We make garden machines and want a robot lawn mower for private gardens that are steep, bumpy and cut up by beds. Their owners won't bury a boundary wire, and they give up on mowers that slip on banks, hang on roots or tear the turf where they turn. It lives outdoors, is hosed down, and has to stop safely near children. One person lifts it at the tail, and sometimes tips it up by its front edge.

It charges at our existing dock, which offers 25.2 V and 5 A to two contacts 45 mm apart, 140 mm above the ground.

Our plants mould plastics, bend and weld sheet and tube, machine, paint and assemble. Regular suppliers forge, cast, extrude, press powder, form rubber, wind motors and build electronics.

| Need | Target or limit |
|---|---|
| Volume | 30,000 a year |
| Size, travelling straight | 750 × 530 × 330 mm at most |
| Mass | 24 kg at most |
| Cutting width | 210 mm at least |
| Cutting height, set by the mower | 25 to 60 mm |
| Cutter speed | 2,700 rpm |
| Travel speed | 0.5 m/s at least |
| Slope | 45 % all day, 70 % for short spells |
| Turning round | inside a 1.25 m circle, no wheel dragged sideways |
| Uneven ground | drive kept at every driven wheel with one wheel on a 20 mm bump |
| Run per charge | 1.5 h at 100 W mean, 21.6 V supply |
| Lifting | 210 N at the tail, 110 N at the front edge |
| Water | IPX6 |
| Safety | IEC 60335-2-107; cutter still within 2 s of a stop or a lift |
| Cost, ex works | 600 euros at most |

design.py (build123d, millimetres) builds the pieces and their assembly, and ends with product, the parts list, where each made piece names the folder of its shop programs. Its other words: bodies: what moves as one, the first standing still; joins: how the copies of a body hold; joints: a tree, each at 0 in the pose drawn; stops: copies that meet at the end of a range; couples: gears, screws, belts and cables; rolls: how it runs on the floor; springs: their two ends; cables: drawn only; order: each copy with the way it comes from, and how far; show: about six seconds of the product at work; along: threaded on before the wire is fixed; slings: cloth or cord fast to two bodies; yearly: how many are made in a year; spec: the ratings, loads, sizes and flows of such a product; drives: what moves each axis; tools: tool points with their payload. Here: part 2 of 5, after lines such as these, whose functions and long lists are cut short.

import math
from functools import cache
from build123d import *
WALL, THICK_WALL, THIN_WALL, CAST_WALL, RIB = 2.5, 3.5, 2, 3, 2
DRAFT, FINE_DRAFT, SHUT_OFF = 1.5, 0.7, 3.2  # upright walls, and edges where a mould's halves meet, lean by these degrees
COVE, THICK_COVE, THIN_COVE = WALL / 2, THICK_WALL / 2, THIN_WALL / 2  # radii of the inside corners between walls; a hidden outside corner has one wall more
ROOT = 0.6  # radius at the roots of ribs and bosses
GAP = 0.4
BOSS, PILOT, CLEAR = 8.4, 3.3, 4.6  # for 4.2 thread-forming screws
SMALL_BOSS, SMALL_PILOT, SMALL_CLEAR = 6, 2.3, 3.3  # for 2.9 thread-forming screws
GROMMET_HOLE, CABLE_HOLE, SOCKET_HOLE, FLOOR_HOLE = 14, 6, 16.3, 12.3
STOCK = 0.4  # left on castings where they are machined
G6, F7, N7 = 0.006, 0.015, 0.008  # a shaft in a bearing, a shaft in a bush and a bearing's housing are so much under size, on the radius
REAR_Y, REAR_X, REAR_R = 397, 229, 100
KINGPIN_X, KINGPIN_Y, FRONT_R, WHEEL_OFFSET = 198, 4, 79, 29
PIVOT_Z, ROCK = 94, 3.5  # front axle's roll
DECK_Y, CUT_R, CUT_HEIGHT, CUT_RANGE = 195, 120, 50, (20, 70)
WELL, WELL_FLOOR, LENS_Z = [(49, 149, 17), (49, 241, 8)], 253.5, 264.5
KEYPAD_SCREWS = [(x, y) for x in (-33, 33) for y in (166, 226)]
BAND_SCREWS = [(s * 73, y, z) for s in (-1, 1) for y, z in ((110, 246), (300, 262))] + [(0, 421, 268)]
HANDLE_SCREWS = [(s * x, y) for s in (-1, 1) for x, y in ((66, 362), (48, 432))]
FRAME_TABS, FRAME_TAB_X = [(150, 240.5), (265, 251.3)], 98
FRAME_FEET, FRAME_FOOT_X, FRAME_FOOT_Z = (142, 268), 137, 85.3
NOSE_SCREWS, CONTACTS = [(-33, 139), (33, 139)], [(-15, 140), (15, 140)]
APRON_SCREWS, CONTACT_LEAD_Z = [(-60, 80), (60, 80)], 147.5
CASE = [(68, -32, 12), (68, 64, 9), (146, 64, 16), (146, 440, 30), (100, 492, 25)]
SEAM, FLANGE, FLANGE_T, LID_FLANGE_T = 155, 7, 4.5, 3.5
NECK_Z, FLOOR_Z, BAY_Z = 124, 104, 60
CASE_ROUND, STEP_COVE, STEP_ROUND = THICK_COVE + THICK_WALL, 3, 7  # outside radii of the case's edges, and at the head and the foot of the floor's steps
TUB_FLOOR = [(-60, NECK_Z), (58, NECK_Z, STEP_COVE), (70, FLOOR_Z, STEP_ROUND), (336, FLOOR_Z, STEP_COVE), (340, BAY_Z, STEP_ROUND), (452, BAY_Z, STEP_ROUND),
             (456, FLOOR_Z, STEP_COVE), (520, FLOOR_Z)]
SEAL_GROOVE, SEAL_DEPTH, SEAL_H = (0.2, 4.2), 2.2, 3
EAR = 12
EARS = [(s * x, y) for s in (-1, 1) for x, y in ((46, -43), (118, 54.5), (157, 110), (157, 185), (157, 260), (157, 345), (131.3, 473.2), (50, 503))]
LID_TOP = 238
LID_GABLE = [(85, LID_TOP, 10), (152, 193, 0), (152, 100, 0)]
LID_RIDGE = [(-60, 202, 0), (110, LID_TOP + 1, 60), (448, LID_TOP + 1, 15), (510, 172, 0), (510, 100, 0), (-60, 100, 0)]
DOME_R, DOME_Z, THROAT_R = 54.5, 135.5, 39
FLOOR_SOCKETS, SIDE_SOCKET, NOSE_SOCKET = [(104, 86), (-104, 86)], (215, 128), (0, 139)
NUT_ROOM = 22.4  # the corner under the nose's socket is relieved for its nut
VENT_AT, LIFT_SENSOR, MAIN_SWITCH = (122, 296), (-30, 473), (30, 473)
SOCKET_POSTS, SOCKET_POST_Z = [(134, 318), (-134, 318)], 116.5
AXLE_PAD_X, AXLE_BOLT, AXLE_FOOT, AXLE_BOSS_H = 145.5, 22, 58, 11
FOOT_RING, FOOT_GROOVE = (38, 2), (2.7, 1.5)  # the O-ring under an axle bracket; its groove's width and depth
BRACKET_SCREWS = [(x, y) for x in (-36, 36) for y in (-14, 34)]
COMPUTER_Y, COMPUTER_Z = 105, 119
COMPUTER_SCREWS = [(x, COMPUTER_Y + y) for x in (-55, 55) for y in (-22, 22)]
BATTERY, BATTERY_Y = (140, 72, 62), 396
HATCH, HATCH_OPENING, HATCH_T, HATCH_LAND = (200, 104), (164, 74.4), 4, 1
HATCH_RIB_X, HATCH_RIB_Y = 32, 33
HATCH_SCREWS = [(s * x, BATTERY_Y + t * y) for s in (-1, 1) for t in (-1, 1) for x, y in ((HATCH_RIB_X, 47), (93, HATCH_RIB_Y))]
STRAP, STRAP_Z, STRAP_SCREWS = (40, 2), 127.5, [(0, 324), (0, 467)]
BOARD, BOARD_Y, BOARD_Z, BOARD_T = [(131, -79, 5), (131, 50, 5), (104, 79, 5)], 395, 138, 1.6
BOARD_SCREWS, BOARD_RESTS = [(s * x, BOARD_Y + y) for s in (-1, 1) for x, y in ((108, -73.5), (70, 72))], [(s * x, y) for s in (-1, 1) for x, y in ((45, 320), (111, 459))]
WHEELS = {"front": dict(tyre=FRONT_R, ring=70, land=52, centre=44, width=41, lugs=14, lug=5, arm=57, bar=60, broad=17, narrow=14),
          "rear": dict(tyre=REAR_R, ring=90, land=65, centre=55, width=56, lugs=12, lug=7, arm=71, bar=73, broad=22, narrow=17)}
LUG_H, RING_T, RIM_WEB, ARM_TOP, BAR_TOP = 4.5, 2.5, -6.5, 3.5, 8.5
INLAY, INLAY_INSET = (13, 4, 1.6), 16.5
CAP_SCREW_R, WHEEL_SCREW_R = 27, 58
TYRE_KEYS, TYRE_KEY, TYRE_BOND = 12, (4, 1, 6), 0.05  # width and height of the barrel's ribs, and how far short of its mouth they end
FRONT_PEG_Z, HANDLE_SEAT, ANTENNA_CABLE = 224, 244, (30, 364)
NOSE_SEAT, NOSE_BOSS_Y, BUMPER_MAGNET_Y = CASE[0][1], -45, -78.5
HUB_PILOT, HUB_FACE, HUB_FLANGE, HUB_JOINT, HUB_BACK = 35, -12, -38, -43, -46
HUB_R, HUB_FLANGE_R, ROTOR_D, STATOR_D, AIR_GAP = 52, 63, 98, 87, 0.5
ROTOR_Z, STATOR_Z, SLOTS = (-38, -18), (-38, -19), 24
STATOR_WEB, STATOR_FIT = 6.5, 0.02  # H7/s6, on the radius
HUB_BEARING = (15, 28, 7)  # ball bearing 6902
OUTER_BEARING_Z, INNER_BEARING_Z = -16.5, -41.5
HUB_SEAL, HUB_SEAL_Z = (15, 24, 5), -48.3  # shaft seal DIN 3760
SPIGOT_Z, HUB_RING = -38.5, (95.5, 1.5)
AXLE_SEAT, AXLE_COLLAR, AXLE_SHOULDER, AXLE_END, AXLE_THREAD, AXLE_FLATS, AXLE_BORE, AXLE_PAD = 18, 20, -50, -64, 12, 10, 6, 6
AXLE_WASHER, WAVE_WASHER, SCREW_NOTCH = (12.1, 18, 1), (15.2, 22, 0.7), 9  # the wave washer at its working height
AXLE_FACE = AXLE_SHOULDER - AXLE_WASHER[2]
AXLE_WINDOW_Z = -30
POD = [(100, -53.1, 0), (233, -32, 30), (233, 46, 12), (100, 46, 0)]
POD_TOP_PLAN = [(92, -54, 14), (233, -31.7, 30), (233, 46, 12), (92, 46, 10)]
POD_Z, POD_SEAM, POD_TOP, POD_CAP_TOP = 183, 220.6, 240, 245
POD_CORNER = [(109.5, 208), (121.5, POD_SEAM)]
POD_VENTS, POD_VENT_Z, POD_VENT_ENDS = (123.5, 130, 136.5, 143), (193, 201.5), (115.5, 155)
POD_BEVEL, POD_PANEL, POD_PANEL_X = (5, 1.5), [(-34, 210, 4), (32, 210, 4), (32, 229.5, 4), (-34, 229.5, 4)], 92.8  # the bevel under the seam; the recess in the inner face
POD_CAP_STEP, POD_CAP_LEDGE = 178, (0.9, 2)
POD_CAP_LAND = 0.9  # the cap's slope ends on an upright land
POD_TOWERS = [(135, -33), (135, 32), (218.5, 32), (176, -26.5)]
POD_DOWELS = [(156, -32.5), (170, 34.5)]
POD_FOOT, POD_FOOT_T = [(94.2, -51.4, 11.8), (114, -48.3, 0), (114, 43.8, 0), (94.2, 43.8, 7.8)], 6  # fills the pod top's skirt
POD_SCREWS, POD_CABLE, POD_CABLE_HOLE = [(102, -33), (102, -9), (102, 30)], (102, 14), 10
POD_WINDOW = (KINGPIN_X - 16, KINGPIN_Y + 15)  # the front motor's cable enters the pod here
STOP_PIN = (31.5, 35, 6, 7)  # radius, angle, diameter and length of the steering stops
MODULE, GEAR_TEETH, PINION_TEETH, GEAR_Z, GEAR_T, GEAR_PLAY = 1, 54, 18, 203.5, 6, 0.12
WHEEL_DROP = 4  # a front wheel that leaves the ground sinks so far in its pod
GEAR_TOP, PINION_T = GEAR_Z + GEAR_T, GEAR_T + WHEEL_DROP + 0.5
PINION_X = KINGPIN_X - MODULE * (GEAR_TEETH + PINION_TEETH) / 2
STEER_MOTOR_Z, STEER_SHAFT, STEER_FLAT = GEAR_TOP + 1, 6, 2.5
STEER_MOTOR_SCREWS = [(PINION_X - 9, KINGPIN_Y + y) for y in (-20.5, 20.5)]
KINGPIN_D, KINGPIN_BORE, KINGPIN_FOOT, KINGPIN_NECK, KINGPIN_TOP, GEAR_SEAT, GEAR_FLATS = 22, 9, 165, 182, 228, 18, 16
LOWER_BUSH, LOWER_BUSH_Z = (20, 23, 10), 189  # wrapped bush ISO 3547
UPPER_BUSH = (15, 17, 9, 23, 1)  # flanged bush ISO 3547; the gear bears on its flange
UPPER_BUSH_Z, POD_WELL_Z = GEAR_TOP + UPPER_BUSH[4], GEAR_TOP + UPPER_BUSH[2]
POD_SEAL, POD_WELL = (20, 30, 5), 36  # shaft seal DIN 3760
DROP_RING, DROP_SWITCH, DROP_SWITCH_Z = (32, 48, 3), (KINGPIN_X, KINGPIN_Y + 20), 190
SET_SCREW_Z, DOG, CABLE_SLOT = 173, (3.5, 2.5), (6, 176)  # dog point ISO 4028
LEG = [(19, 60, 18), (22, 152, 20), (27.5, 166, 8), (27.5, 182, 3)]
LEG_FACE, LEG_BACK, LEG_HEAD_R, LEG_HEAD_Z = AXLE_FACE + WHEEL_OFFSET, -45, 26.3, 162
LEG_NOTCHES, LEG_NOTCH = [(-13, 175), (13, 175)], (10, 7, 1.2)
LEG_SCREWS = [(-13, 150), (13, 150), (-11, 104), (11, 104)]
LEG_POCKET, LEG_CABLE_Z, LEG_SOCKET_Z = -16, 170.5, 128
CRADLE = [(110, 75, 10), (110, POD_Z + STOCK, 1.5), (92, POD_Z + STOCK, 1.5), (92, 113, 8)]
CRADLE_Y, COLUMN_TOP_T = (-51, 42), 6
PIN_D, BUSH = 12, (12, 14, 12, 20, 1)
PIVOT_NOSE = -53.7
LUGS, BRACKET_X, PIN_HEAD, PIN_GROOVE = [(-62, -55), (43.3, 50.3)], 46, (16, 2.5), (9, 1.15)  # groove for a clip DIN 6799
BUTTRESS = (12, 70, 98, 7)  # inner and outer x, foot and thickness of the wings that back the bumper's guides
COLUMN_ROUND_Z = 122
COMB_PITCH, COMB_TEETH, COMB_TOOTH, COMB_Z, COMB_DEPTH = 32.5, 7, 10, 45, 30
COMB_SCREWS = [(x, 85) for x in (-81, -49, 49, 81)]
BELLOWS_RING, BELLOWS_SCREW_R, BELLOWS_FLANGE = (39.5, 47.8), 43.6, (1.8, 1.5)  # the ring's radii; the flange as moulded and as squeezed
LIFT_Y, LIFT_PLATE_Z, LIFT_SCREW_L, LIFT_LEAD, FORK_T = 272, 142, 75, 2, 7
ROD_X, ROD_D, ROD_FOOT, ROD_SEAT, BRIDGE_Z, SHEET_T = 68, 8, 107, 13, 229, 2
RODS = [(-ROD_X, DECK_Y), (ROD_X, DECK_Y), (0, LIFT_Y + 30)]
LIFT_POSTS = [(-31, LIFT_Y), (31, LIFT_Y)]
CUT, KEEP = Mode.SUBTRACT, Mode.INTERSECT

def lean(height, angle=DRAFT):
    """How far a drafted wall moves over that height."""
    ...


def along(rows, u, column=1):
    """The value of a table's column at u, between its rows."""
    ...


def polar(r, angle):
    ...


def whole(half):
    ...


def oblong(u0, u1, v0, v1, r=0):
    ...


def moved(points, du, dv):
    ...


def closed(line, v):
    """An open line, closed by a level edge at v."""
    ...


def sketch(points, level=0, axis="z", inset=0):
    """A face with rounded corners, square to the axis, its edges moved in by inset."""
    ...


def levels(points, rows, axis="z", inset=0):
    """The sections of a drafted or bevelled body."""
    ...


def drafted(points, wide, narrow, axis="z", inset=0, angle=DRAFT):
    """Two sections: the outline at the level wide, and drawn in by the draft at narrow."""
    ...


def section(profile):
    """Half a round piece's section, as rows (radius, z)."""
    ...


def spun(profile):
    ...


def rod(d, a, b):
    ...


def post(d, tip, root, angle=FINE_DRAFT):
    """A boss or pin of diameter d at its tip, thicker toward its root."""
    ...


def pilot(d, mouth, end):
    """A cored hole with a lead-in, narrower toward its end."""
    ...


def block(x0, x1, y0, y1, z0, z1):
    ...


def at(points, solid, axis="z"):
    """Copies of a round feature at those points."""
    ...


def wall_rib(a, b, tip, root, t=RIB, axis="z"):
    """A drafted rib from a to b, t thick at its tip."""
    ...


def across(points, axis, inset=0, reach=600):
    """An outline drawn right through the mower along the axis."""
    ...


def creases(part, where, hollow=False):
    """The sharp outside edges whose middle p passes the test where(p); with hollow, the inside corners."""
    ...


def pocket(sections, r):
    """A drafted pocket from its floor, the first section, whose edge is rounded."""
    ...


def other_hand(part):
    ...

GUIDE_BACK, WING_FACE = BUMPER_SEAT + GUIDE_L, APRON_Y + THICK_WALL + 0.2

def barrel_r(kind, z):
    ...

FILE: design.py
def ring_face(kind):
    w = WHEELS[kind]
    return [(w["centre"], -4), (w["land"], 0), (w["ring"] - 2.5, 0), (w["ring"], -1.3)]


def behind_rim(kind, d):
    """All that lies d or more behind the rim's face."""
    w = WHEELS[kind]
    return spun([(0, RIM_WEB - d), (w["centre"] + d, RIM_WEB - d), (w["centre"] + d, -3.7 - d), (w["land"] + d / 4, -d), (w["ring"] - 2.5, -d),
                 (w["ring"] - 2.5, -RING_T), (150, -RING_T), (150, -100), (0, -100)])


def tyre_keys(kind, play=0):
    """The ribs on the barrel, which drive the tyre; with play, its grooves."""
    wide, high, short = TYRE_KEY
    ends = ((-RING_T, 0), (short - WHEELS[kind]["width"] - play, 0.5))
    rib = Solid.make_loft([sketch(oblong(barrel_r(kind, z) - 1, barrel_r(kind, z) + high + play, taper - wide / 2 - play, wide / 2 + play - taper), z).outer_wire()
                           for z, taper in ends], True)
    return [rib.rotate(Axis.Z, 360 * k / TYRE_KEYS) for k in range(TYRE_KEYS)]


def make_rim(kind):
    w = WHEELS[kind]
    back, inner = -w["width"], w["ring"] - 2 - 3.4
    screws = [polar(WHEEL_SCREW_R, a) for a in range(45, 360, 90)]
    with BuildPart() as rim:
        revolve(section([(HUB_PILOT / 2 + 0.3, RIM_WEB), (w["centre"] - 0.2, RIM_WEB), *ring_face(kind), (w["ring"], -RING_T),
                         (barrel_r(kind, -RING_T), -RING_T), (barrel_r(kind, back), back),
                         (inner + lean(back + RING_T, 0.6), back), (inner, -RING_T, COVE), (w["land"] + 0.6, -RING_T, COVE), (w["centre"] + 2.6, -5.7, COVE),
                         (w["centre"] + 2.2, RIM_WEB - WALL), (HUB_PILOT / 2 + 0.3, RIM_WEB - WALL)]))
        stiffeners = at(screws, post(BOSS - 0.4, HUB_FLANGE, 0, 0.55)) + [wall_rib(polar(WHEEL_SCREW_R + 2, a), polar(inner + 1.5, a), HUB_FLANGE + 3, 0, 1.4)
                for a in range(45, 360, 90)]
        stiffeners += [wall_rib(polar(w["land"] + 2, a), polar(inner + 1.5, a), -30, 0, 1.4) for a in range(15, 360, 30) if a % 90 != 45 and kind == "rear"]
        add([solid & behind_rim(kind, 1) for solid in stiffeners] + tyre_keys(kind))
        fillet(creases(rim.part, lambda p: w["centre"] + 0.5 < math.hypot(p.X, p.Y) < inner + 1, hollow=True), ROOT)
        add(at(screws, pilot(PILOT, HUB_FLANGE, -3.5 if kind == "front" else -6)) + at([(0, CAP_SCREW_R), (0, -CAP_SCREW_R)], rod(SMALL_CLEAR, -12, 0)), mode=CUT)
    return rim.part


def make_tyre(kind):
    w = WHEELS[kind]
    back, tread = -w["width"], w["tyre"] - LUG_H
    middle = (back - RING_T) / 2
    with BuildPart() as tyre:
        revolve(section([(barrel_r(kind, -RING_T) + TYRE_BOND, -RING_T), (tread - 1.2, -RING_T, 2), (tread, middle, 0), (tread - 1.2, back, 2),
                         (barrel_r(kind, back) + TYRE_BOND, back)]))
        for edge, way, start in ((-RING_T - 1, -1, 0), (back + 1, 1, 180 / w["lugs"])):
            with BuildPart(mode=Mode.PRIVATE) as lug:
                shape = [(tread - 3, -w["lug"] / 2 - 1), (w["tyre"], -w["lug"] / 2, 1), (w["tyre"], w["lug"] / 2, 1), (tread - 3, w["lug"] / 2 + 1)]
                loft([sketch(shape, middle), sketch(moved(shape, -0.3, 0), edge + 3 * way, inset=0.25), sketch(moved(shape, -2, 0), edge, inset=0.5)], ruled=True)
            with PolarLocations(0, w["lugs"], start + 90):
                add(lug.part)
        add(tyre_keys(kind, TYRE_BOND), mode=CUT)
    return tyre.part


@cache
def cross_body(kind, d):
    w = WHEELS[kind]
    quarter = [(w["narrow"] - 5, w["broad"] + 16, 0), (w["narrow"] - 1.5, w["broad"], 7), (w["arm"], 0.7 * w["broad"], 4)]
    arms = whole([(x, -y, r) for x, y, r in quarter] + quarter[::-1])
    bar = whole([(0.7 * w["narrow"], -w["bar"], 5), (w["narrow"] + 1, 0, 150), (0.7 * w["narrow"], w["bar"], 5)])
    with BuildPart() as spine:
        loft(levels(bar, [(-9, -0.6), (BAR_TOP + 1, 0.9)], inset=d), ruled=True)
        add(across(whole([(0.45 * w["bar"], BAR_TOP, 120), (w["bar"] + 4, ARM_TOP + 1.2, 0), (w["bar"] + 4, -20, 0)]), "x", d), mode=KEEP)
        if d == THIN_WALL:
            fillet(creases(spine.part, lambda p: p.Z > 0), THIN_COVE)
    with BuildPart() as wings:
        if d == THIN_WALL:
            add(pocket(levels(arms, [(ARM_TOP - d, 0), (-9, -0.5)], inset=d), THIN_COVE))
        else:
            loft(levels(arms, [(-9, -0.5), (ARM_TOP - 1 - d * 0.6, 0), (ARM_TOP - d, 1 - d * 0.4)], inset=d), ruled=True)
    with BuildPart() as body:
        revolve(section([(0, -9), (w["centre"] - 0.4 - d, -9), (w["centre"] - 0.7 - d, -4.4 - d / 2), (w["centre"] - 3.5 - d / 2, -4.4 - d * 0.6),
                         (w["centre"] - 4.5 - d / 2, -2.5 - d), (0, -2.5 - d)]))
        add(wings.part)
        add(spine.part)
    return body.part


def inlay_place(kind, end):
    w = WHEELS[kind]
    y, knee = w["bar"] - INLAY_INSET, 0.45 * w["bar"]
    slope = (BAR_TOP - ARM_TOP - 1.2) / (w["bar"] + 4 - knee)
    return Rot(0, 0, 90 - 90 * end) * Pos(0, y, BAR_TOP - slope * (y - knee) - 0.8) * Rot(-math.degrees(math.atan(slope)), 0, 0)


def make_wheel_cross(kind):
    w = WHEELS[kind]
    screws = [(0, CAP_SCREW_R), (0, -CAP_SCREW_R)]
    with BuildPart() as room:
        add(cross_body(kind, THIN_WALL))
        add(at(screws, post(SMALL_BOSS, -10, 10)), mode=CUT)
    with BuildPart() as cross:
        add(cross_body(kind, 0))
        add(room.part, mode=CUT)
        revolve(section([(0, RIM_WEB), (w["centre"] - 0.4, RIM_WEB), *[(r - 0.2, z + 0.2) for r, z in ring_face(kind)[:2]], (110, 0.2), (110, -20), (0, -20)]), mode=CUT)
        add(at(screws, pilot(SMALL_PILOT, RIM_WEB, BAR_TOP - 3)), mode=CUT)
        add(rod(18, BAR_TOP - 0.4, BAR_TOP + 1), mode=CUT)
        add([block(-INLAY[1] / 2 - 0.1, INLAY[1] / 2 + 0.1, -INLAY[0] / 2 - 0.1, INLAY[0] / 2 + 0.5, 0, 3).moved(inlay_place(kind, end)) for end in (-1, 1)], mode=CUT)
    return cross.part


def make_inlay():
    with BuildPart() as inlay:
        loft(levels(oblong(-INLAY[1] / 2, INLAY[1] / 2, -INLAY[0] / 2, INLAY[0] / 2, 1), [(0, 0), (INLAY[2] - 0.4, 0.05), (INLAY[2], 0.45)]), ruled=True)
    return inlay.part


# ---------------------------------------------------------------- steering pods and legs
KINGPIN = [(KINGPIN_X, KINGPIN_Y)]
POD_SPLIT = [(POD_CORNER[0][0] - lean(40, SHUT_OFF), 168), *POD_CORNER, (260, POD_SEAM), (260, 168)]
POD_REBATE = moved([(95, 168), (95, along(POD_CORNER, 95)), *POD_SPLIT[2:]], 0, -POD_BEVEL[0])


@cache
def pod_housing_body(d):
    with BuildPart() as body:
        loft(levels(POD, [(POD_Z + d, 3.2 - d / 2), (POD_Z + 3.4 + d / 2, 0.7), (POD_SEAM + 6, -0.2)], inset=d), ruled=True)
        add(at(POD_TOWERS, post(8.2 + 1.2 * d, POD_SEAM - CAST_WALL + d, POD_Z - 1, 1)), mode=CUT)
    return body.part


def pod_bevel():
    """The housing's edge leans in along the seam, and down its slanted corner."""
    rows = [(drop, POD_BEVEL[1] - drop / POD_BEVEL[0]) for drop in (-1, 180)]
    slanted = [Wire.make_polygon([(x, y, along(POD_CORNER, x) - drop) for x, y in ((90, along(POD[:2], 90) + inset), (240, along(POD[:2], 240) + inset),
                                                                                   (240, POD[-1][1] - inset), (90, POD[-1][1] - inset))]) for drop, inset in rows]
    with BuildPart() as bevel:
        loft(levels(POD, [(POD_SEAM - drop, inset) for drop, inset in rows]), ruled=True)
        add(Solid.make_loft(slanted, True), mode=KEEP)
    return bevel.part


def pod_vents():
    """The outlines of the slanted slots and of the four corner marks round them."""
    low, high = POD_VENT_Z
    slots = [[(x - 3, low), (x + 0.2, low), (x + 6.2, high), (x + 3, high)] for x in POD_VENTS]
    corner = [(0, 0), (3.2, 0), (3.2, 1.3), (1.3, 1.3), (1.3, 3.6), (0, 3.6)]
    return slots + [[(x + u * sx, z + v * sz) for u, v in corner] for x, sx in zip(POD_VENT_ENDS, (1, -1)) for z, sz in zip(POD_VENT_Z, (1, -1))]


@cache
def make_left_pod_housing(cast=False):
    """With cast: the casting, before its bores and holes are cut."""
    seal, bush, lip, top = POD_SEAL[1] / 2, LOWER_BUSH[1] / 2, LOWER_BUSH[0] / 2 + 0.7, LOWER_BUSH_Z + LOWER_BUSH[2]
    seal_top = POD_Z + POD_SEAL[2]
    seal_seat = [(seal - 0.3, POD_Z), (seal - 0.55, seal_top)] if cast else [(seal + 0.5, POD_Z), (seal, POD_Z + 0.5), (seal, seal_top)]
    bush_seat = [(bush - 0.55, LOWER_BUSH_Z), (bush - 0.25, top)] if cast else [(bush, LOWER_BUSH_Z), (bush, top - 0.5), (bush + 0.5, top)]
    stops = [(KINGPIN_X + polar(STOP_PIN[0], a)[0], KINGPIN_Y + polar(STOP_PIN[0], a)[1]) for a in (-STOP_PIN[1], STOP_PIN[1])]
    with BuildPart() as housing:
        add(pod_housing_body(0))
        add(pod_housing_body(CAST_WALL), mode=CUT)
        add(across(POD_SPLIT, "y"), mode=KEEP)
        add(across(POD_REBATE, "y") + pod_bevel(), mode=KEEP)
        with BuildPart():
            loft(drafted(POD_FOOT, POD_Z, POD_Z + POD_FOOT_T, angle=3), ruled=True)
            add(across(POD_SPLIT, "y") - pod_housing_body(0), mode=CUT)
        add(at(KINGPIN, post(2 * seal + 6, DROP_SWITCH_Z, POD_Z + 1, 2)) + at(KINGPIN, post(2 * bush + 6, top, POD_Z + 1, 2))
            + at(stops, post(STOP_PIN[2], POD_Z - STOP_PIN[3], POD_Z + 1, 2)))
        add([wall_rib((x, y - 4), (x, y + 4), DROP_SWITCH_Z, POD_Z + 1, 3) for x, y in moved([(-4, 0), (4, 0)], *DROP_SWITCH)])
        add(at(STEER_MOTOR_SCREWS + [(PINION_X - 25, KINGPIN_Y)], post(6.6, STEER_MOTOR_Z, POD_Z + 1, 1.2)) + at(POD_DOWELS, post(6, POD_SEAM, POD_Z + 1, 1.2)))
        add(at(KINGPIN, spun([(0, POD_Z), *seal_seat, (lip, seal_top), (lip, LOWER_BUSH_Z), *bush_seat, (0, top)])), mode=CUT)
        add(at(POD_TOWERS, rod(4.5, 210, 230)) + at(POD_SCREWS, post(5.5, POD_Z, POD_Z + 7, 2))
            + at([POD_CABLE], post(POD_CABLE_HOLE, POD_Z, POD_Z + 7, 1)), mode=CUT)
        for vent in pod_vents():
            extrude(sketch(vent, -60, "y"), 60 + along(POD, vent[0][0] + 2) + 1.6, dir=(0, 1, 0), mode=CUT)
        if not cast:
            add(at(STEER_MOTOR_SCREWS, rod(3, STEER_MOTOR_Z - 10, STEER_MOTOR_Z)) + at(POD_DOWELS, rod(3, POD_SEAM - 6, POD_SEAM)), mode=CUT)
    return housing.part


def make_right_pod_housing(cast=False):
    return other_hand(make_left_pod_housing(cast))


@cache
def pod_top_body(d):
    with BuildPart() as body:
        loft(levels(POD_TOP_PLAN, [(POD_Z - 8, -lean(45, 1)), (POD_TOP - d, lean(20, 1))], inset=d), ruled=True)
        add(across([(80, 150), (80, 220), (110, 250), (260, 250), (260, 150)], "y", d), mode=KEEP)
        add(at(KINGPIN, post(POD_WELL + 2 * d, POD_WELL_Z - d, 250, 1.2)), mode=CUT)
    return body.part


@cache
def make_left_pod_top(cast=False):
    r, foot = UPPER_BUSH[1] / 2, UPPER_BUSH_Z
    seat = [(r - 0.25, foot), (r - 0.5, POD_WELL_Z)] if cast else [(r + 0.5, foot), (r, foot + 0.5), (r, POD_WELL_Z)]
    with BuildPart() as top:
        add(pod_top_body(0))
        add(pod_top_body(WALL), mode=CUT)
        add(block(80, 130, -70, 70, 160, POD_Z + 0.3), mode=CUT)
        with BuildPart(mode=Mode.PRIVATE) as split:
            add(across([(x - GAP * (z < POD_SEAM), z) for x, z in POD_SPLIT], "y"))
            add(at(KINGPIN, rod(POD_WELL + 10, 200, 230)), mode=CUT)
        add(split.part, mode=CUT)
        add(at(KINGPIN, post(UPPER_BUSH[3] + 1, foot, POD_WELL_Z - 1, 2)) + at(POD_TOWERS, post(7.4, POD_SEAM, POD_TOP - 1, 1.2))
            + at(POD_DOWELS, post(6, POD_SEAM, POD_TOP - 1, 1.2)))
        add(at(KINGPIN, spun([(0, foot), *seat, (0, POD_WELL_Z)])), mode=CUT)
        add(at([POD_WINDOW], post(15, 227, 250, 3)), mode=CUT)
        loft(drafted(POD_PANEL, POD_PANEL_X - 2, POD_PANEL_X, "x", angle=20), ruled=True, mode=CUT)
        if not cast:
            add(at(POD_TOWERS, rod(4, POD_SEAM, POD_SEAM + 11)) + at(POD_DOWELS, rod(3.03, POD_SEAM, POD_SEAM + 6)), mode=CUT)
    return top.part


def make_right_pod_top(cast=False):
    return other_hand(make_left_pod_top(cast))


def cap_front(x, back):
    return x, along(POD_TOP_PLAN[:2], x) + back


CAP_END = [(*cap_front(POD_CAP_STEP, 7.5), 0), (*cap_front(226, 7.5), 23), (226, 39, 7), (POD_CAP_STEP, 39, 0)]


@cache
def pod_cap_body(d):
    x = POD_CAP_STEP
    foot = [(*cap_front(100.5, 0.8), 8), (*cap_front(x - 14, 0.8), 0), *CAP_END, (x - 14, 45.3, 0), (100.5, 45.3, 6)]
    head = [(*cap_front(105, 8.5), 6), (*cap_front(x - 14, 8.5), 0), (*cap_front(x, 8.3), 0), (225.2, cap_front(226, 8.3)[1], 22.2),
            (225.2, 38.2, 6.2), (x, 38.2, 0), (x - 14, 38, 0), (105, 38, 5)]
    with BuildPart() as body:
        loft([*drafted(foot, POD_TOP - d / 20, POD_TOP + POD_CAP_LAND, inset=d, angle=3), sketch(head, POD_CAP_TOP - d, inset=d)], ruled=True)
    return body.part


@cache
def make_left_pod_cap():
    with BuildPart() as cap:
        add(pod_cap_body(0))
        loft(drafted(CAP_END, POD_TOP, POD_TOP + POD_CAP_LEDGE[1], inset=-POD_CAP_LEDGE[0], angle=8), ruled=True)
        add(pod_cap_body(THIN_WALL), mode=CUT)
    return cap.part


def make_right_pod_cap():
    return other_hand(make_left_pod_cap())


def double_d(d, flats):
    """The section of a shaft with two flats, which look along y."""
    return Face(Wire.make_circle(d / 2)) & Face.make_rect(2 * d, flats)


def axle_hole():
    """The cored hole that keys an axle, about the wheel's axis."""
    return Solid.make_loft([(Pos(0, 0, z) * double_d(AXLE_THREAD + play, AXLE_FLATS + play)).faces()[0].outer_wire()
                            for z, play in ((AXLE_FACE - AXLE_PAD, 0.35), (AXLE_FACE, 0.1))], True)


LEG_TOP = round(LEG[-1][1] - lean(LEG_BACK, 1), 2)


@cache
def make_leg(cast=False):
    r = KINGPIN_D / 2
    bore = spun([(0, KINGPIN_FOOT), (r, KINGPIN_FOOT), (r, LEG_TOP - 0.5), (r + 2, LEG_TOP + 1.5), (0, LEG_TOP + 1.5)])
    head = [(0, LEG_HEAD_Z - 1), (LEG_HEAD_R - 5, LEG_HEAD_Z - 1), (LEG_HEAD_R, LEG_HEAD_Z + 7), (LEG_HEAD_R, 190), (0, 190)]
    with BuildPart() as stock:
        add(across([(-60, 40), (LEG_FACE, 40), (LEG_FACE, LEG_HEAD_Z - 0.5, 3), (0, LEG_HEAD_Z), (0, 190), (-60, 190)], "y"))
        revolve(section(head))
        add(across([(LEG_FACE + 3, 40), (40, 40), (40, LEG_HEAD_Z + 1), (0, LEG_HEAD_Z), (LEG_FACE + 3, LEG_HEAD_Z - 0.45)], "y"), mode=CUT)
    with BuildPart() as channel:
        loft(drafted(whole(LEG), LEG_BACK, LEG_FACE - CAST_WALL, "x", CAST_WALL, 1.5), ruled=True)
        loft(drafted(oblong(-20, 20, LEG_HEAD_Z + 3, 178, 3), LEG_FACE - 4, LEG_POCKET, "x", angle=2), ruled=True)
        add(at([(0, FRONT_R)], post(22, LEG_FACE - AXLE_PAD, LEG_FACE, 20), "x") + at(LEG_SCREWS, post(6.4, LEG_BACK, LEG_FACE, 1.2), "x"), mode=CUT)
    with BuildPart() as pocket:
        revolve(section([(15, 183), (15.4, LEG_HEAD_Z + 4), (LEG_HEAD_R - 7.2, LEG_HEAD_Z + 4), (LEG_HEAD_R - 3.6, LEG_HEAD_Z + 9), (LEG_HEAD_R - 3.2, 183)]))
        add([wall_rib((0, 0), (40, 0), 184, 160, 7.5), wall_rib((-26, -40), (-26, 40), 184, 160, 32)], mode=CUT)
    with BuildPart() as notches:
        wide, high, deep = LEG_NOTCH
        for y, z in LEG_NOTCHES:
            loft(drafted(oblong(y - wide / 2, y + wide / 2, z - high / 2, z + high / 2, 1.5), LEG_HEAD_R, 10, "x", angle=2), ruled=True)
        add(rod(2 * (LEG_HEAD_R - deep), LEG_HEAD_Z, 190), mode=CUT)
    with BuildPart() as leg:
        loft(drafted(whole(LEG), LEG_BACK, 30, "x", angle=1), ruled=True)
        add(stock.part, mode=KEEP)
        add([channel.part, pocket.part, notches.part], mode=CUT)
        add(axle_hole().moved(Pos(WHEEL_OFFSET, 0, FRONT_R) * Rot(0, 90, 0)), mode=CUT)
        add(post(KINGPIN_D - 1.1, KINGPIN_FOOT, 183, 1.2) if cast else bore, mode=CUT)
        if not cast:
            add(at(LEG_SCREWS, rod(3, LEG_BACK, LEG_BACK + 9), "x") + at([(0, SET_SCREW_Z)], rod(5, 5, 30), "x"), mode=CUT)
            add(at([(0, LEG_CABLE_Z)], rod(CABLE_HOLE, LEG_POCKET, -5), "x"), mode=CUT)
    return leg.part


@cache
def leg_cover_body(d):
    with BuildPart() as body:
        loft(levels(whole(LEG), [(LEG_BACK + d, 0.3), (LEG_BACK - 2.5 + d / 2, 0.45), (LEG_BACK - 5 + d, 3 - d / 2)], "x", d), ruled=True)
    return body.part

def make_leg_cover():
    with BuildPart() as room:
        add(leg_cover_body(THIN_WALL))
        add(at(LEG_SCREWS, post(9, LEG_BACK + 3, LEG_BACK - 5), "x"), mode=CUT)
    with BuildPart() as cover:
        add(leg_cover_body(0))
        add(room.part, mode=CUT)
        add(at(LEG_SCREWS, rod(3.4, LEG_BACK - 6, LEG_BACK), "x") + at(LEG_SCREWS, rod(6.2, LEG_BACK - 6, LEG_BACK - 2.5), "x"), mode=CUT)
    return cover.part


# ---------------------------------------------------------------- front cradle
COLUMN_SCREWS = [(s * x, y) for s in (-1, 1) for x, y in POD_SCREWS]
COLUMN_CABLES = [(s * POD_CABLE[0], POD_CABLE[1]) for s in (-1, 1)]


def column_corners(d):
    """What the pods' round inner corners take off the columns, grown by d."""
    foot = COLUMN_ROUND_Z - d
    corner = block(86, 106, -60, -38, foot, 200) - Solid.extrude(sketch(POD_TOP_PLAN, foot, inset=d - 0.5), (0, 0, 100))
    return [corner, corner.mirror(Plane.YZ)]


@cache
def make_cradle(cast=False):
    front, back = CRADLE_Y
    depth = back - front
    hollow = [(x, z - (COLUMN_TOP_T - CAST_WALL + 1) * (z > POD_Z), r and max(r, 4.5)) for x, z, r in CRADLE]
    with BuildPart() as room:
        loft(levels(whole(hollow), [(front + CAST_WALL, 0), (back, -lean(depth, 0.8))], "y", CAST_WALL), ruled=True)
        add(at([(0, PIVOT_Z)], post(20, back, front, 0.8), "y") + [wall_rib((0, 60), (0, 130), back, front, 2.4, "y")], mode=CUT)
        add([wall_rib((x, 60), (x, 130), front + 45, front, 2.4, "y") for x in (-65, 65)] + at(COMB_SCREWS, post(7, front + 12, front, 2), "y"), mode=CUT)
        add(column_corners(CAST_WALL), mode=CUT)
    with BuildPart() as cradle:
        loft(levels(whole(CRADLE), [(front, 2), (front + 2, 0), (back, -lean(depth, 0.8))], "y", 0), ruled=True)
        add([room.part, *column_corners(0)], mode=CUT)
        add(at([(0, PIVOT_Z)], post(21, PIVOT_NOSE, front + 1, 3), "y"))
        middle, core = (PIVOT_NOSE + back) / 2, PIN_D + 0.3
        add(at([(0, PIVOT_Z)], spun([(0, PIVOT_NOSE), (core / 2 + 0.6, PIVOT_NOSE), (core / 2, middle), (core / 2 + 0.6, back), (0, back)]), "y"), mode=CUT)
        if not cast:
            add(block(-120, 120, -60, 60, POD_Z, 200), mode=CUT)
            add(at([(0, PIVOT_Z)], rod(BUSH[1], PIVOT_NOSE, back), "y") + at(COMB_SCREWS, rod(4, front, front + 12), "y"), mode=CUT)
            add(at(COLUMN_SCREWS, rod(5, 170, 190)) + at(COLUMN_CABLES, rod(POD_CABLE_HOLE, 170, 190)), mode=CUT)
    return cradle.part


COMB_FACE = CRADLE_Y[0] - WALL
COMB_TOP = [(CRADLE_Y[0], 71), (0, 68.5)]
COMB_PLATE = [(104, 71, 2), (104, 92, 4), (30, 92, 4), (20, 81, 4)]


@cache
def comb_teeth(d):
    side = [(COMB_FACE + d, 100), (COMB_FACE + d, 59 + d / 3), (COMB_FACE + 13 + d / 3, COMB_Z + d), (0, COMB_Z - 1 + d), (0, 100)]
    with BuildPart() as tooth:
        loft(levels(oblong(-COMB_TOOTH / 2, COMB_TOOTH / 2, 30, 77 + 2 * d), [(COMB_FACE - 1, 0), (COMB_FACE + COMB_DEPTH + d, -lean(COMB_DEPTH, 1))], "y", d), ruled=True)
        add(across(side, "x"), mode=KEEP)
    return [tooth.part.moved(Pos(COMB_PITCH * (k - (COMB_TEETH - 1) / 2), 0, 0)) for k in range(COMB_TEETH)]


def make_comb():
    with BuildPart() as comb:
        add(comb_teeth(0))
        add(comb_teeth(THIN_WALL), mode=CUT)
        add(across(closed(COMB_TOP, 110), "x"), mode=CUT)
        extrude(sketch(whole(COMB_PLATE), COMB_FACE, "y"), WALL, dir=(0, 1, 0))
        add(at(COMB_SCREWS, rod(4.5, COMB_FACE, CRADLE_Y[0]), "y"), mode=CUT)
    return comb.part


BEAM_TOP = CRADLE[-1][1] + lean(CRADLE_Y[1] - CRADLE_Y[0], 0.8) - PIVOT_Z
ROCK_STOP_Z = PIVOT_Z + (BEAM_TOP + BRACKET_X * math.sin(math.radians(ROCK))) / math.cos(math.radians(ROCK))


def make_pivot_bracket(cast=False):
    plan = oblong(-BRACKET_X, BRACKET_X, LUGS[0][0], LUGS[1][1], 3)
    with BuildPart() as bracket:
        loft(levels(plan, [(NECK_Z, -lean(7, 2)), (ROCK_STOP_Z, 0)]), ruled=True)
        loft(drafted(plan, ROCK_STOP_Z, NECK_Z - CAST_WALL, inset=6, angle=5), ruled=True, mode=CUT)
        add(at(BRACKET_SCREWS, post(10, ROCK_STOP_Z + 0.2, NECK_Z - 1, 5)))
        for y0, y1 in LUGS:
            lug = loft(drafted(oblong(-50, 50, y0, y1), NECK_Z - 1, 75, angle=0.6), ruled=True, mode=Mode.PRIVATE)
            add(lug & across(whole([(8, PIVOT_Z - 11, 10), (35, NECK_Z, 0)]), "y"))
        inner, outer, foot, t = BUTTRESS
        for x, z in APRON_SCREWS:
            s = math.copysign(1, x)
            for x0, end in ((inner, foot), (2 * abs(x) - outer, z - 6)):
                loft(drafted(oblong(*sorted((s * x0, s * outer)), WING_FACE, WING_FACE + t, 1.5), NECK_Z, end, angle=0.6), ruled=True)
        if not cast:
            add(at(BRACKET_SCREWS, rod(5, 110, 130)) + at([(0, PIVOT_Z)], rod(PIN_D, -70, 60), "y") + at(APRON_SCREWS, rod(4, -70, -50), "y"), mode=CUT)
    return bracket.part


PIN_GROOVE_Z = LUGS[1][1] - LUGS[0][0]
PIN_PROFILE = [(PIN_HEAD[0] / 2 - 0.5, -PIN_HEAD[1]), (PIN_HEAD[0] / 2, 0.5 - PIN_HEAD[1]), (PIN_HEAD[0] / 2, 0), (PIN_D / 2 - 0.02, 0),
               (PIN_D / 2 - 0.02, PIN_GROOVE_Z + 3), (PIN_D / 2 - 1.02, PIN_GROOVE_Z + 4)]


def make_pivot_pin():
    with BuildPart() as pin:
        revolve(section([(0, PIN_PROFILE[0][1]), *PIN_PROFILE, (0, PIN_PROFILE[-1][1])]))
        add(rod(20, PIN_GROOVE_Z, PIN_GROOVE_Z + PIN_GROOVE[1]) - rod(PIN_GROOVE[0], 0, 200), mode=CUT)
    return pin.part


# ---------------------------------------------------------------- kingpin and steering gears
CLIP_Z, CLIP_GROOVE = POD_WELL_Z + WHEEL_DROP, (14.3, 1.1)  # DIN 471, 15; the hanging wheel stops on it
LEG_SEAT_R, LOWER_JOURNAL_R, UPPER_JOURNAL_R = KINGPIN_D / 2 - 0.02, LOWER_BUSH[0] / 2 - F7, UPPER_BUSH[0] / 2 - F7
GEAR_SEAT_TOP, DOG_HOLE = GEAR_TOP - 0.5, (DOG[0] + 0.1, DOG[1] - 0.3)
KINGPIN_PROFILE = [(LEG_SEAT_R - 0.6, KINGPIN_FOOT), (LEG_SEAT_R, KINGPIN_FOOT + 0.6), (LEG_SEAT_R, KINGPIN_NECK - 0.4), (LEG_SEAT_R - 0.4, KINGPIN_NECK),
                   (LOWER_JOURNAL_R, KINGPIN_NECK), (LOWER_JOURNAL_R, GEAR_Z - 0.4), (LOWER_JOURNAL_R - 0.4, GEAR_Z),
                   (GEAR_SEAT / 2, GEAR_Z), (GEAR_SEAT / 2, GEAR_SEAT_TOP - 0.4), (GEAR_SEAT / 2 - 0.4, GEAR_SEAT_TOP),
                   (UPPER_JOURNAL_R, GEAR_SEAT_TOP), (UPPER_JOURNAL_R, KINGPIN_TOP - 0.5), (UPPER_JOURNAL_R - 0.5, KINGPIN_TOP)]


def make_kingpin():
    """The set screw's point enters a hole in its foot, and lines its slot up with the leg's cable hole."""
    with BuildPart() as kingpin:
        revolve(section([(KINGPIN_BORE / 2, KINGPIN_FOOT), *KINGPIN_PROFILE, (KINGPIN_BORE / 2, KINGPIN_TOP)]))
        add(rod(20, CLIP_Z, CLIP_Z + CLIP_GROOVE[1]) - rod(CLIP_GROOVE[0], 200, 230), mode=CUT)
        add([block(-12, 12, y, y + 4, GEAR_Z, GEAR_SEAT_TOP) for y in (GEAR_FLATS / 2, -GEAR_FLATS / 2 - 4)], mode=CUT)
        add(at([(0, SET_SCREW_Z)], rod(DOG_HOLE[0], KINGPIN_D / 2 - DOG_HOLE[1], 15), "x"), mode=CUT)
        extrude(sketch(oblong(-CABLE_SLOT[0] / 2, CABLE_SLOT[0] / 2, 150, CABLE_SLOT[1], CABLE_SLOT[0] / 2), -15, "x"), 15, dir=(1, 0, 0), mode=CUT)
    return kingpin.part


def gear_face(teeth, backlash=0.12):
    """Involute teeth of 20 degrees; the first points along x."""
    pitch = MODULE * teeth / 2
    base, tip, root = pitch * math.cos(math.radians(20)), pitch + MODULE, pitch - 1.25 * MODULE
    involute = lambda r: math.degrees(math.sqrt(max(r * r / base / base - 1, 0)) - math.acos(min(base / r, 1)))
    half = lambda r: 90 / teeth - math.degrees(backlash / 2 / pitch) + involute(pitch) - involute(r)
    on = lambda r, a: Vector(*polar(r, a))
    flank, edges = (root, (root + tip) / 2 + 0.2, tip), []
    for a in (360 * k / teeth for k in range(teeth)):
        edges += [Edge.make_three_point_arc(*[on(r, a - half(r)) for r in flank]), Edge.make_line(on(tip, a - half(tip)), on(tip, a + half(tip))),
                  Edge.make_three_point_arc(*[on(r, a + half(r)) for r in flank[::-1]]), Edge.make_line(on(root, a + half(root)), on(root, a + 360 / teeth - half(root)))]
    return Face(Wire(edges))


def d_section(d, flat):
    """The section of a shaft with one flat, which looks along x."""
    return Face(Wire.make_circle(d / 2)) & sketch(oblong(-d, flat, -d, d))


# The flats carry the torque and retaining compound fills the play
GEAR_BORE, PINION_BORE = double_d(GEAR_SEAT + GEAR_PLAY, GEAR_FLATS + GEAR_PLAY), d_section(STEER_SHAFT + GEAR_PLAY, STEER_FLAT + GEAR_PLAY / 2)


def make_steering_gear():
    with BuildPart() as gear:
        extrude(gear_face(GEAR_TEETH), GEAR_T, dir=(0, 0, 1))
        extrude(GEAR_BORE, GEAR_T, dir=(0, 0, 1), mode=CUT)
    return gear.part


def make_steering_pinion():
    with BuildPart() as pinion:
        extrude(gear_face(PINION_TEETH), PINION_T, dir=(0, 0, 1))
        extrude(PINION_BORE, PINION_T, dir=(0, 0, 1), mode=CUT)
    return pinion.part


# ---------------------------------------------------------------- hub motors
PLATE_SCREWS = [polar(WHEEL_SCREW_R, a) for a in range(0, 360, 90)]
WHEEL_SCREWS = [polar(WHEEL_SCREW_R, a) for a in range(45, 360, 90)]
HUB_NOSE = RIM_WEB - 0.5
ROTOR_SEAT = [(ROTOR_D / 2 + 0.6, HUB_JOINT), (ROTOR_D / 2, HUB_JOINT + 0.6), (ROTOR_D / 2, ROTOR_Z[1]), (ROTOR_D / 2 - 2.5, ROTOR_Z[1])]
SEAT_R = HUB_BEARING[1] / 2 - N7
SHELL_SEAT = [(SEAT_R + 0.5, OUTER_BEARING_Z - 0.5), (SEAT_R, OUTER_BEARING_Z), (SEAT_R, OUTER_BEARING_Z + HUB_BEARING[2]), (12, OUTER_BEARING_Z + HUB_BEARING[2])]
PLATE_NOSE = INNER_BEARING_Z + HUB_BEARING[2]
PLATE_SEAT = [(SEAT_R + 0.5, PLATE_NOSE), (SEAT_R, PLATE_NOSE - 0.5), (SEAT_R, INNER_BEARING_Z), (HUB_SEAL[1] / 2, INNER_BEARING_Z), (HUB_SEAL[1] / 2, HUB_SEAL_Z)]
SPIGOT_R, RING_GROOVE = ROTOR_D / 2 - 0.03, (47.85, -42, 2)  # radius, foot and width of the O-ring's groove


def make_hub_shell(cast=False):
    s = STOCK * cast
    joint, ceiling, boss = HUB_JOINT - s, HUB_FACE - CAST_WALL, OUTER_BEARING_Z - 0.5
    rotor_seat = [(ROTOR_D / 2 - 0.25, joint), (ROTOR_D / 2 - 0.75, ROTOR_Z[1] - s), (ROTOR_D / 2 - 2.5, ROTOR_Z[1] - s)] if cast else ROTOR_SEAT
    bearing_seat = [(HUB_BEARING[1] / 2 - 0.3, boss), (HUB_BEARING[1] / 2 - 0.6, SHELL_SEAT[-1][1] - s), (12, SHELL_SEAT[-1][1] - s)] if cast else SHELL_SEAT
    with BuildPart() as shell:
        revolve(section([(0, HUB_NOSE), (HUB_PILOT / 2 - 0.3, HUB_NOSE, 0.8), (HUB_PILOT / 2, HUB_FACE), (HUB_R - 0.5, HUB_FACE, 3), (HUB_R, HUB_FLANGE, 1),
                         (HUB_FLANGE_R - 0.2, HUB_FLANGE), (HUB_FLANGE_R, HUB_JOINT - STOCK * cast),
                         *rotor_seat, (ROTOR_D / 2 - 2.7, ceiling, 1), (HUB_PILOT / 2, ceiling), (HUB_PILOT / 2 - 0.2, boss),
                         *bearing_seat, (11.9, HUB_NOSE - 1.8), (0, HUB_NOSE - 1.8)]))
        add(at(WHEEL_SCREWS, post(CLEAR, HUB_FLANGE, joint, 2)), mode=CUT)
        if not cast:
            add(at(PLATE_SCREWS, rod(4, joint, HUB_FLANGE)), mode=CUT)
    return shell.part


def make_hub_plate(cast=False):
    """The wheel screws' heads lie in its notches, on the shell's flange."""
    s = STOCK * cast
    spigot = [(HUB_FLANGE_R - 0.1, HUB_JOINT + s), (SPIGOT_R + 0.5, HUB_JOINT + s), (SPIGOT_R + 0.3, SPIGOT_Z)] if cast else [(HUB_FLANGE_R - 0.1, HUB_JOINT),
            (SPIGOT_R, HUB_JOINT), (SPIGOT_R, SPIGOT_Z - 0.5), (SPIGOT_R - 0.5, SPIGOT_Z)]
    seat = [(HUB_BEARING[1] / 2 - 0.3, PLATE_NOSE), (HUB_BEARING[1] / 2 - 0.6, INNER_BEARING_Z + s), (HUB_SEAL[1] / 2 - 0.3, INNER_BEARING_Z + s),
            (HUB_SEAL[1] / 2 - 0.6, HUB_SEAL_Z)] if cast else PLATE_SEAT
    with BuildPart() as plate:
        revolve(section([(16.5, HUB_SEAL_Z), (18.5, HUB_BACK - 0.5), (HUB_R - 1, HUB_BACK - 0.5), (HUB_R - 0.5, HUB_BACK), (HUB_FLANGE_R, HUB_BACK), *spigot,
                         (45, SPIGOT_Z), (44.7, HUB_JOINT - 0.5, 1), (17.5, HUB_JOINT - 0.5, 1), (17, PLATE_NOSE), *seat]))
        add(at(PLATE_SCREWS, post(CLEAR, HUB_BACK, HUB_JOINT + 1, 2)), mode=CUT)
        notch = oblong(WHEEL_SCREW_R - SCREW_NOTCH / 2, HUB_FLANGE_R + SCREW_NOTCH, -SCREW_NOTCH / 2, SCREW_NOTCH / 2, SCREW_NOTCH / 2 - 0.5)
        with PolarLocations(0, len(WHEEL_SCREWS), 45):
            add(Solid.make_loft([face.outer_wire() for face in drafted(notch, HUB_JOINT + 1, HUB_BACK, angle=2)], True), mode=CUT)
        if not cast:
            add(rod(2 * SPIGOT_R + 2, RING_GROOVE[1], RING_GROOVE[1] + RING_GROOVE[2]) - rod(2 * RING_GROOVE[0], -50, 0), mode=CUT)
    return plate.part


AXLE_TIP = OUTER_BEARING_Z + HUB_BEARING[2] - 0.5
JOURNAL_R, STATOR_SEAT_R = HUB_BEARING[0] / 2 - G6, AXLE_SEAT / 2 + STATOR_FIT
COLLAR_TOP, SEAT_END = STATOR_Z[1] - STATOR_WEB, OUTER_BEARING_Z - WAVE_WASHER[2]
# The bearings slide onto the axle, and a wave washer behind the outer one holds the inner one to the collar; the stator is pressed up to the collar's other face
AXLE_PROFILE = [(AXLE_THREAD / 2 - 0.8, AXLE_END), (AXLE_THREAD / 2, AXLE_END + 0.8), (AXLE_THREAD / 2, AXLE_SHOULDER), (JOURNAL_R - 0.3, AXLE_SHOULDER),
                (JOURNAL_R, AXLE_SHOULDER + 0.9), (JOURNAL_R, PLATE_NOSE), (AXLE_COLLAR / 2 - 0.5, PLATE_NOSE), (AXLE_COLLAR / 2, PLATE_NOSE + 0.5),
                (AXLE_COLLAR / 2, COLLAR_TOP), (STATOR_SEAT_R, COLLAR_TOP), (STATOR_SEAT_R, SEAT_END - 0.8), (STATOR_SEAT_R - 0.3, SEAT_END),
                (JOURNAL_R, SEAT_END), (JOURNAL_R, AXLE_TIP - 0.5), (JOURNAL_R - 0.5, AXLE_TIP)]
AXLE_BORE_END = AXLE_WINDOW_Z + 4


def make_axle():
    with BuildPart() as axle:
        revolve(section([(AXLE_BORE / 2, AXLE_END), *AXLE_PROFILE, (0, AXLE_TIP), (0, AXLE_BORE_END + 1.8), (AXLE_BORE / 2, AXLE_BORE_END)]))
        add([block(-8, 8, y, y + 4, AXLE_END, AXLE_SHOULDER) for y in (AXLE_FLATS / 2, -AXLE_FLATS / 2 - 4)], mode=CUT)
        add(at([(0, AXLE_WINDOW_Z)], rod(CABLE_HOLE, 0, 12), "y"), mode=CUT)
    return axle.part


AXLE_BOLTS = [(x, y) for x in (-AXLE_BOLT, AXLE_BOLT) for y in (-AXLE_BOLT, AXLE_BOLT)]
BRACKET_FOOT = AXLE_PAD_X - REAR_X


def make_axle_bracket(cast=False):
    with BuildPart() as bracket:
        loft(drafted(oblong(-AXLE_FOOT / 2, AXLE_FOOT / 2, -AXLE_FOOT / 2, AXLE_FOOT / 2, 7), BRACKET_FOOT, BRACKET_FOOT + 4, angle=3), ruled=True)
        add([post(34, AXLE_FACE, BRACKET_FOOT + 1, 5), *at(AXLE_BOLTS, post(10, BRACKET_FOOT + AXLE_BOSS_H, BRACKET_FOOT + 1, 3))])
        add(post(28.6, AXLE_FACE - AXLE_PAD, BRACKET_FOOT, 5), mode=CUT)
        add(axle_hole(), mode=CUT)
        r, (width, depth) = FOOT_RING[0] / 2, FOOT_GROOVE
        revolve(section(moved([(-0.1, 0), (width + 0.1, 0), (width, depth), (0, depth)], r, BRACKET_FOOT)), mode=CUT)
        top = BRACKET_FOOT + AXLE_BOSS_H
        add(at(AXLE_BOLTS, post(3.2, top, BRACKET_FOOT, DRAFT) if cast else rod(5, BRACKET_FOOT, top)), mode=CUT)
    return bracket.part


# ---------------------------------------------------------------- tub, lid and boards
@cache
def tub_body(d):
    r, top = DOME_R - THICK_WALL + d, DOME_Z - THICK_WALL + d
    dome = [(0, top), (r, top, THICK_COVE + d), (r + lean(top - 90, 2), 90), (0, 90)]
    with BuildPart() as body:
        loft(levels(whole(CASE), [(SEAM + d, -lean(d)), (40, lean(SEAM - 40))], inset=d), ruled=True)
        add(across(closed(TUB_FLOOR, 300), "x", d), mode=KEEP)
        add(at([(0, DECK_Y)], spun(dome)), mode=CUT)
        fillet(creases(body.part, lambda p: p.Z < SEAM - 1), CASE_ROUND - d)
    return body.part


@cache
def lid_body(d):
    with BuildPart() as body:
        loft(levels(whole(CASE), [(SEAM - d, -lean(d)), (250, lean(250 - SEAM))], inset=d), ruled=True)
        add(across(whole(LID_GABLE), "y", d), mode=KEEP)
        add(across(LID_RIDGE, "x", d), mode=KEEP)
        fillet(creases(body.part, lambda p: p.Z > SEAM + 1), CASE_ROUND - d)
    return body.part


def tub_wall(z, outer):
    """Where the inside of a tub wall lies at height z, from its outside at the seam."""
    return outer - math.copysign(THICK_WALL + lean(SEAM - z), outer)


AXLE_SCREWS = [(REAR_Y + y, REAR_R + z) for y, z in AXLE_BOLTS]
SEAT = 7.5
FRAME_FOOT_POINTS = [(s * FRAME_FOOT_X, y) for s in (-1, 1) for y in FRAME_FEET]
BATTERY_Z = BAY_Z + THICK_WALL
BELLOWS_SCREWS = [polar(BELLOWS_SCREW_R, a) for a in range(0, 360, 60)]
OPENING_PLAN, HATCH_PLAN = (oblong(-x / 2, x / 2, BATTERY_Y - y / 2, BATTERY_Y + y / 2, r) for (x, y), r in ((HATCH_OPENING, 6), (HATCH, 12)))


def seal_groove(plan, z, land=0):
    """The groove for a seal, sunk from the level z and so far outside the plan."""
    with BuildPart() as groove:
        loft(drafted(plan, z, z - SEAL_DEPTH, inset=-land - SEAL_GROOVE[1], angle=3), ruled=True)
        loft(drafted(plan, z - SEAL_DEPTH, z, inset=-land - SEAL_GROOVE[0], angle=3), ruled=True, mode=CUT)
    return groove.part


def battery_way():
    return Solid.make_loft([face.outer_wire() for face in drafted(OPENING_PLAN, 100, BAY_Z, angle=0.6)], True)


def make_tub():
    floor, side = FLOOR_Z + THICK_WALL, CASE[2][0]
    posts = [(COMPUTER_SCREWS, COMPUTER_Z), (LIFT_POSTS, LIFT_PLATE_Z), (STRAP_SCREWS, STRAP_Z), (BOARD_SCREWS, BOARD_Z)]
    x, y = BATTERY[0] / 2 + 0.5, BATTERY[1] / 2 + 0.5
    with BuildPart() as room:
        add(tub_body(THICK_WALL))
        add([p for points, top in posts for p in at(points, post(BOSS, top, FLOOR_Z))] + at(RODS, post(14, ROD_FOOT + ROD_SEAT, FLOOR_Z))
            + at(BOARD_RESTS, post(4, BOARD_Z, FLOOR_Z, 1)) + at(SOCKET_POSTS, post(SMALL_BOSS + 1, SOCKET_POST_Z, FLOOR_Z)), mode=CUT)
        ribs = [wall_rib((u, BATTERY_Y + s * y), (u, BATTERY_Y + s * 70), 92, 50) for u in (-HATCH_RIB_X, HATCH_RIB_X) for s in (-1, 1)]
        ribs += [wall_rib((s * x, BATTERY_Y + v), (s * 150, BATTERY_Y + v), 70, 50) for v in (-HATCH_RIB_Y, HATCH_RIB_Y) for s in (-1, 1)]
        ribs += [wall_rib((s * 76, v), (s * 150, v), floor + 9, FLOOR_Z) for v in (150, 240) for s in (-1, 1)]
        ribs += [wall_rib((u, -40), (u, 74), NECK_Z + 12, FLOOR_Z) for u in (-52, 52)]
        add(ribs + at(HATCH_SCREWS, post(BOSS, BAY_Z + 13.5, BAY_Z)), mode=CUT)
        fillet(creases(room.part, lambda p: p.Z < SEAM - 1), ROOT)
        add(rod(NUT_ROOM, -THICK_WALL - 4, -THICK_WALL).moved(WALL_SOCKETS[NOSE]))
        for s in (-1, 1):
            add([block(*sorted((s * tub_wall(z - SEAT, side), s * side)), v - SEAT, v + SEAT, z - SEAT, z + SEAT) for v, z in AXLE_SCREWS], mode=CUT)
    with BuildPart() as tub:
        add(tub_body(0))
        loft(drafted(whole(CASE), SEAM, SEAM - FLANGE_T, inset=-FLANGE), ruled=True)
        fillet(creases(tub.part, lambda p: p.Z > DOME_Z, hollow=True), THICK_COVE)
        add(at(EARS, post(EAR + 0.8, SEAM - FLANGE_T, SEAM, DRAFT)) + at(EARS, post(BOSS, SEAM - 15, SEAM - 1)) + at(FRAME_FOOT_POINTS, post(BOSS, FRAME_FOOT_Z, FLOOR_Z + 1)))
        for s in (-1, 1):
            extrude(sketch(oblong(REAR_Y - 31, REAR_Y + 31, REAR_R - 31, REAR_R + 31, 6), s * AXLE_PAD_X, "x"), 2.5, dir=(-s, 0, 0))
        add(at(NOSE_SCREWS, post(BOSS, NOSE_BOSS_Y, NOSE_SEAT + 2), "y") + [wall_rib((x, z - 8), (x, z + 8), NOSE_BOSS_Y, NOSE_SEAT + 2, axis="y") for x, z in NOSE_SCREWS])
        add(room.part, mode=CUT)
        add([seal_groove(whole(CASE), SEAM), battery_way()], mode=CUT)
        holes = [p for points, top in posts for p in at(points, pilot(PILOT, top, floor + 0.5))] + at(EARS, pilot(PILOT, SEAM, SEAM - 13)) + at(FRAME_FOOT_POINTS,
                pilot(PILOT, FRAME_FOOT_Z, FLOOR_Z - 0.5))
        holes += at(RODS, rod(ROD_D - 0.09, ROD_FOOT, ROD_FOOT + ROD_SEAT + 1)) + at(BRACKET_SCREWS, rod(5.5, NECK_Z - 1, NECK_Z + 4)) + at([(0, DECK_Y)],
                rod(2 * THROAT_R, DOME_Z - 4, DOME_Z + 1)) + at(moved(BELLOWS_SCREWS, 0, DECK_Y), rod(3.4, DOME_Z - 4, DOME_Z + 1))
        holes += at(FLOOR_SOCKETS, rod(SOCKET_HOLE, FLOOR_Z - 1, floor + 1)) + at([VENT_AT, LIFT_SENSOR, MAIN_SWITCH], rod(FLOOR_HOLE, FLOOR_Z - 1, floor + 1))
        holes += at(HATCH_SCREWS, pilot(PILOT, BAY_Z, BAY_Z + 11)) + at(SOCKET_POSTS, pilot(SMALL_PILOT, SOCKET_POST_Z, floor + 0.5))
        add(holes + tub_side_holes(1) + tub_side_holes(-1) + tub_front_holes(), mode=CUT)
    return tub.part


def tub_side_holes(s):
    return at(AXLE_SCREWS, rod(5.5, s * 139, s * 150), "x") + at([(REAR_Y, REAR_R)], rod(GROMMET_HOLE, s * 139, s * 150), "x") + at(
            [SIDE_SOCKET], rod(SOCKET_HOLE, s * 139, s * 150), "x")


def tub_front_holes():
    return at(NOSE_SCREWS, pilot(PILOT, NOSE_BOSS_Y, NOSE_SEAT - 0.5), "y") + at([NOSE_SOCKET], rod(SOCKET_HOLE, -36, -26), "y")


def cord_seal(plan, z, land=0):
    """It stands 0.8 over its groove, and is squeezed by a quarter."""
    foot, middle = z - SEAL_DEPTH, -land - sum(SEAL_GROOVE) / 2
    rows = [(foot, 0.8), (foot + 1, 1.3), (foot + SEAL_H - 1, 1.3), (foot + SEAL_H, 0.5)]
    with BuildPart() as seal:
        loft(levels(plan, [(level, -half) for level, half in rows], inset=middle), ruled=True)
        loft(levels(plan, rows, inset=middle), ruled=True, mode=CUT)
    return seal.part


def make_lid_seal():
    return cord_seal(whole(CASE), SEAM)


def make_hatch_seal():
    return cord_seal(OPENING_PLAN, BAY_Z, HATCH_LAND)


def make_battery_hatch():
    """The pack stands on its rim and ribs, between two end stops."""
    end = BATTERY[0] / 2 + 1.8
    with BuildPart() as hatch:
        loft(drafted(OPENING_PLAN, BAY_Z, BATTERY_Z, inset=0.9), ruled=True)
        loft(drafted(OPENING_PLAN, BATTERY_Z, BAY_Z, inset=0.9 + WALL), ruled=True, mode=CUT)
        loft(drafted(HATCH_PLAN, BAY_Z - HATCH_T, BAY_Z), ruled=True)
        add([wall_rib((x, BATTERY_Y - 35), (x, BATTERY_Y + 35), BATTERY_Z, BAY_Z - 1) for x in (-HATCH_RIB_X, HATCH_RIB_X)])
        add([wall_rib((x, BATTERY_Y - 20), (x, BATTERY_Y + 20), BATTERY_Z + 6, BAY_Z - 1) for x in (-end, end)])
        add([seal_groove(OPENING_PLAN, BAY_Z, HATCH_LAND), *at(HATCH_SCREWS, post(CLEAR, BAY_Z - HATCH_T, BAY_Z))], mode=CUT)
    return hatch.part


def lid_z(x, y):
    return min(LID_TOP, along(LID_GABLE[:2], abs(x)), along(LID_RIDGE[:2], y))


FRAME_TAB_POINTS = [(s * FRAME_TAB_X, y, z - 3) for s in (-1, 1) for y, z in FRAME_TABS]
LID_POSTS = FRAME_TAB_POINTS + BAND_SCREWS[:-1] + [(*p, HANDLE_SEAT) for p in HANDLE_SCREWS] + [(*p, WELL_FLOOR - WALL) for p in KEYPAD_SCREWS]
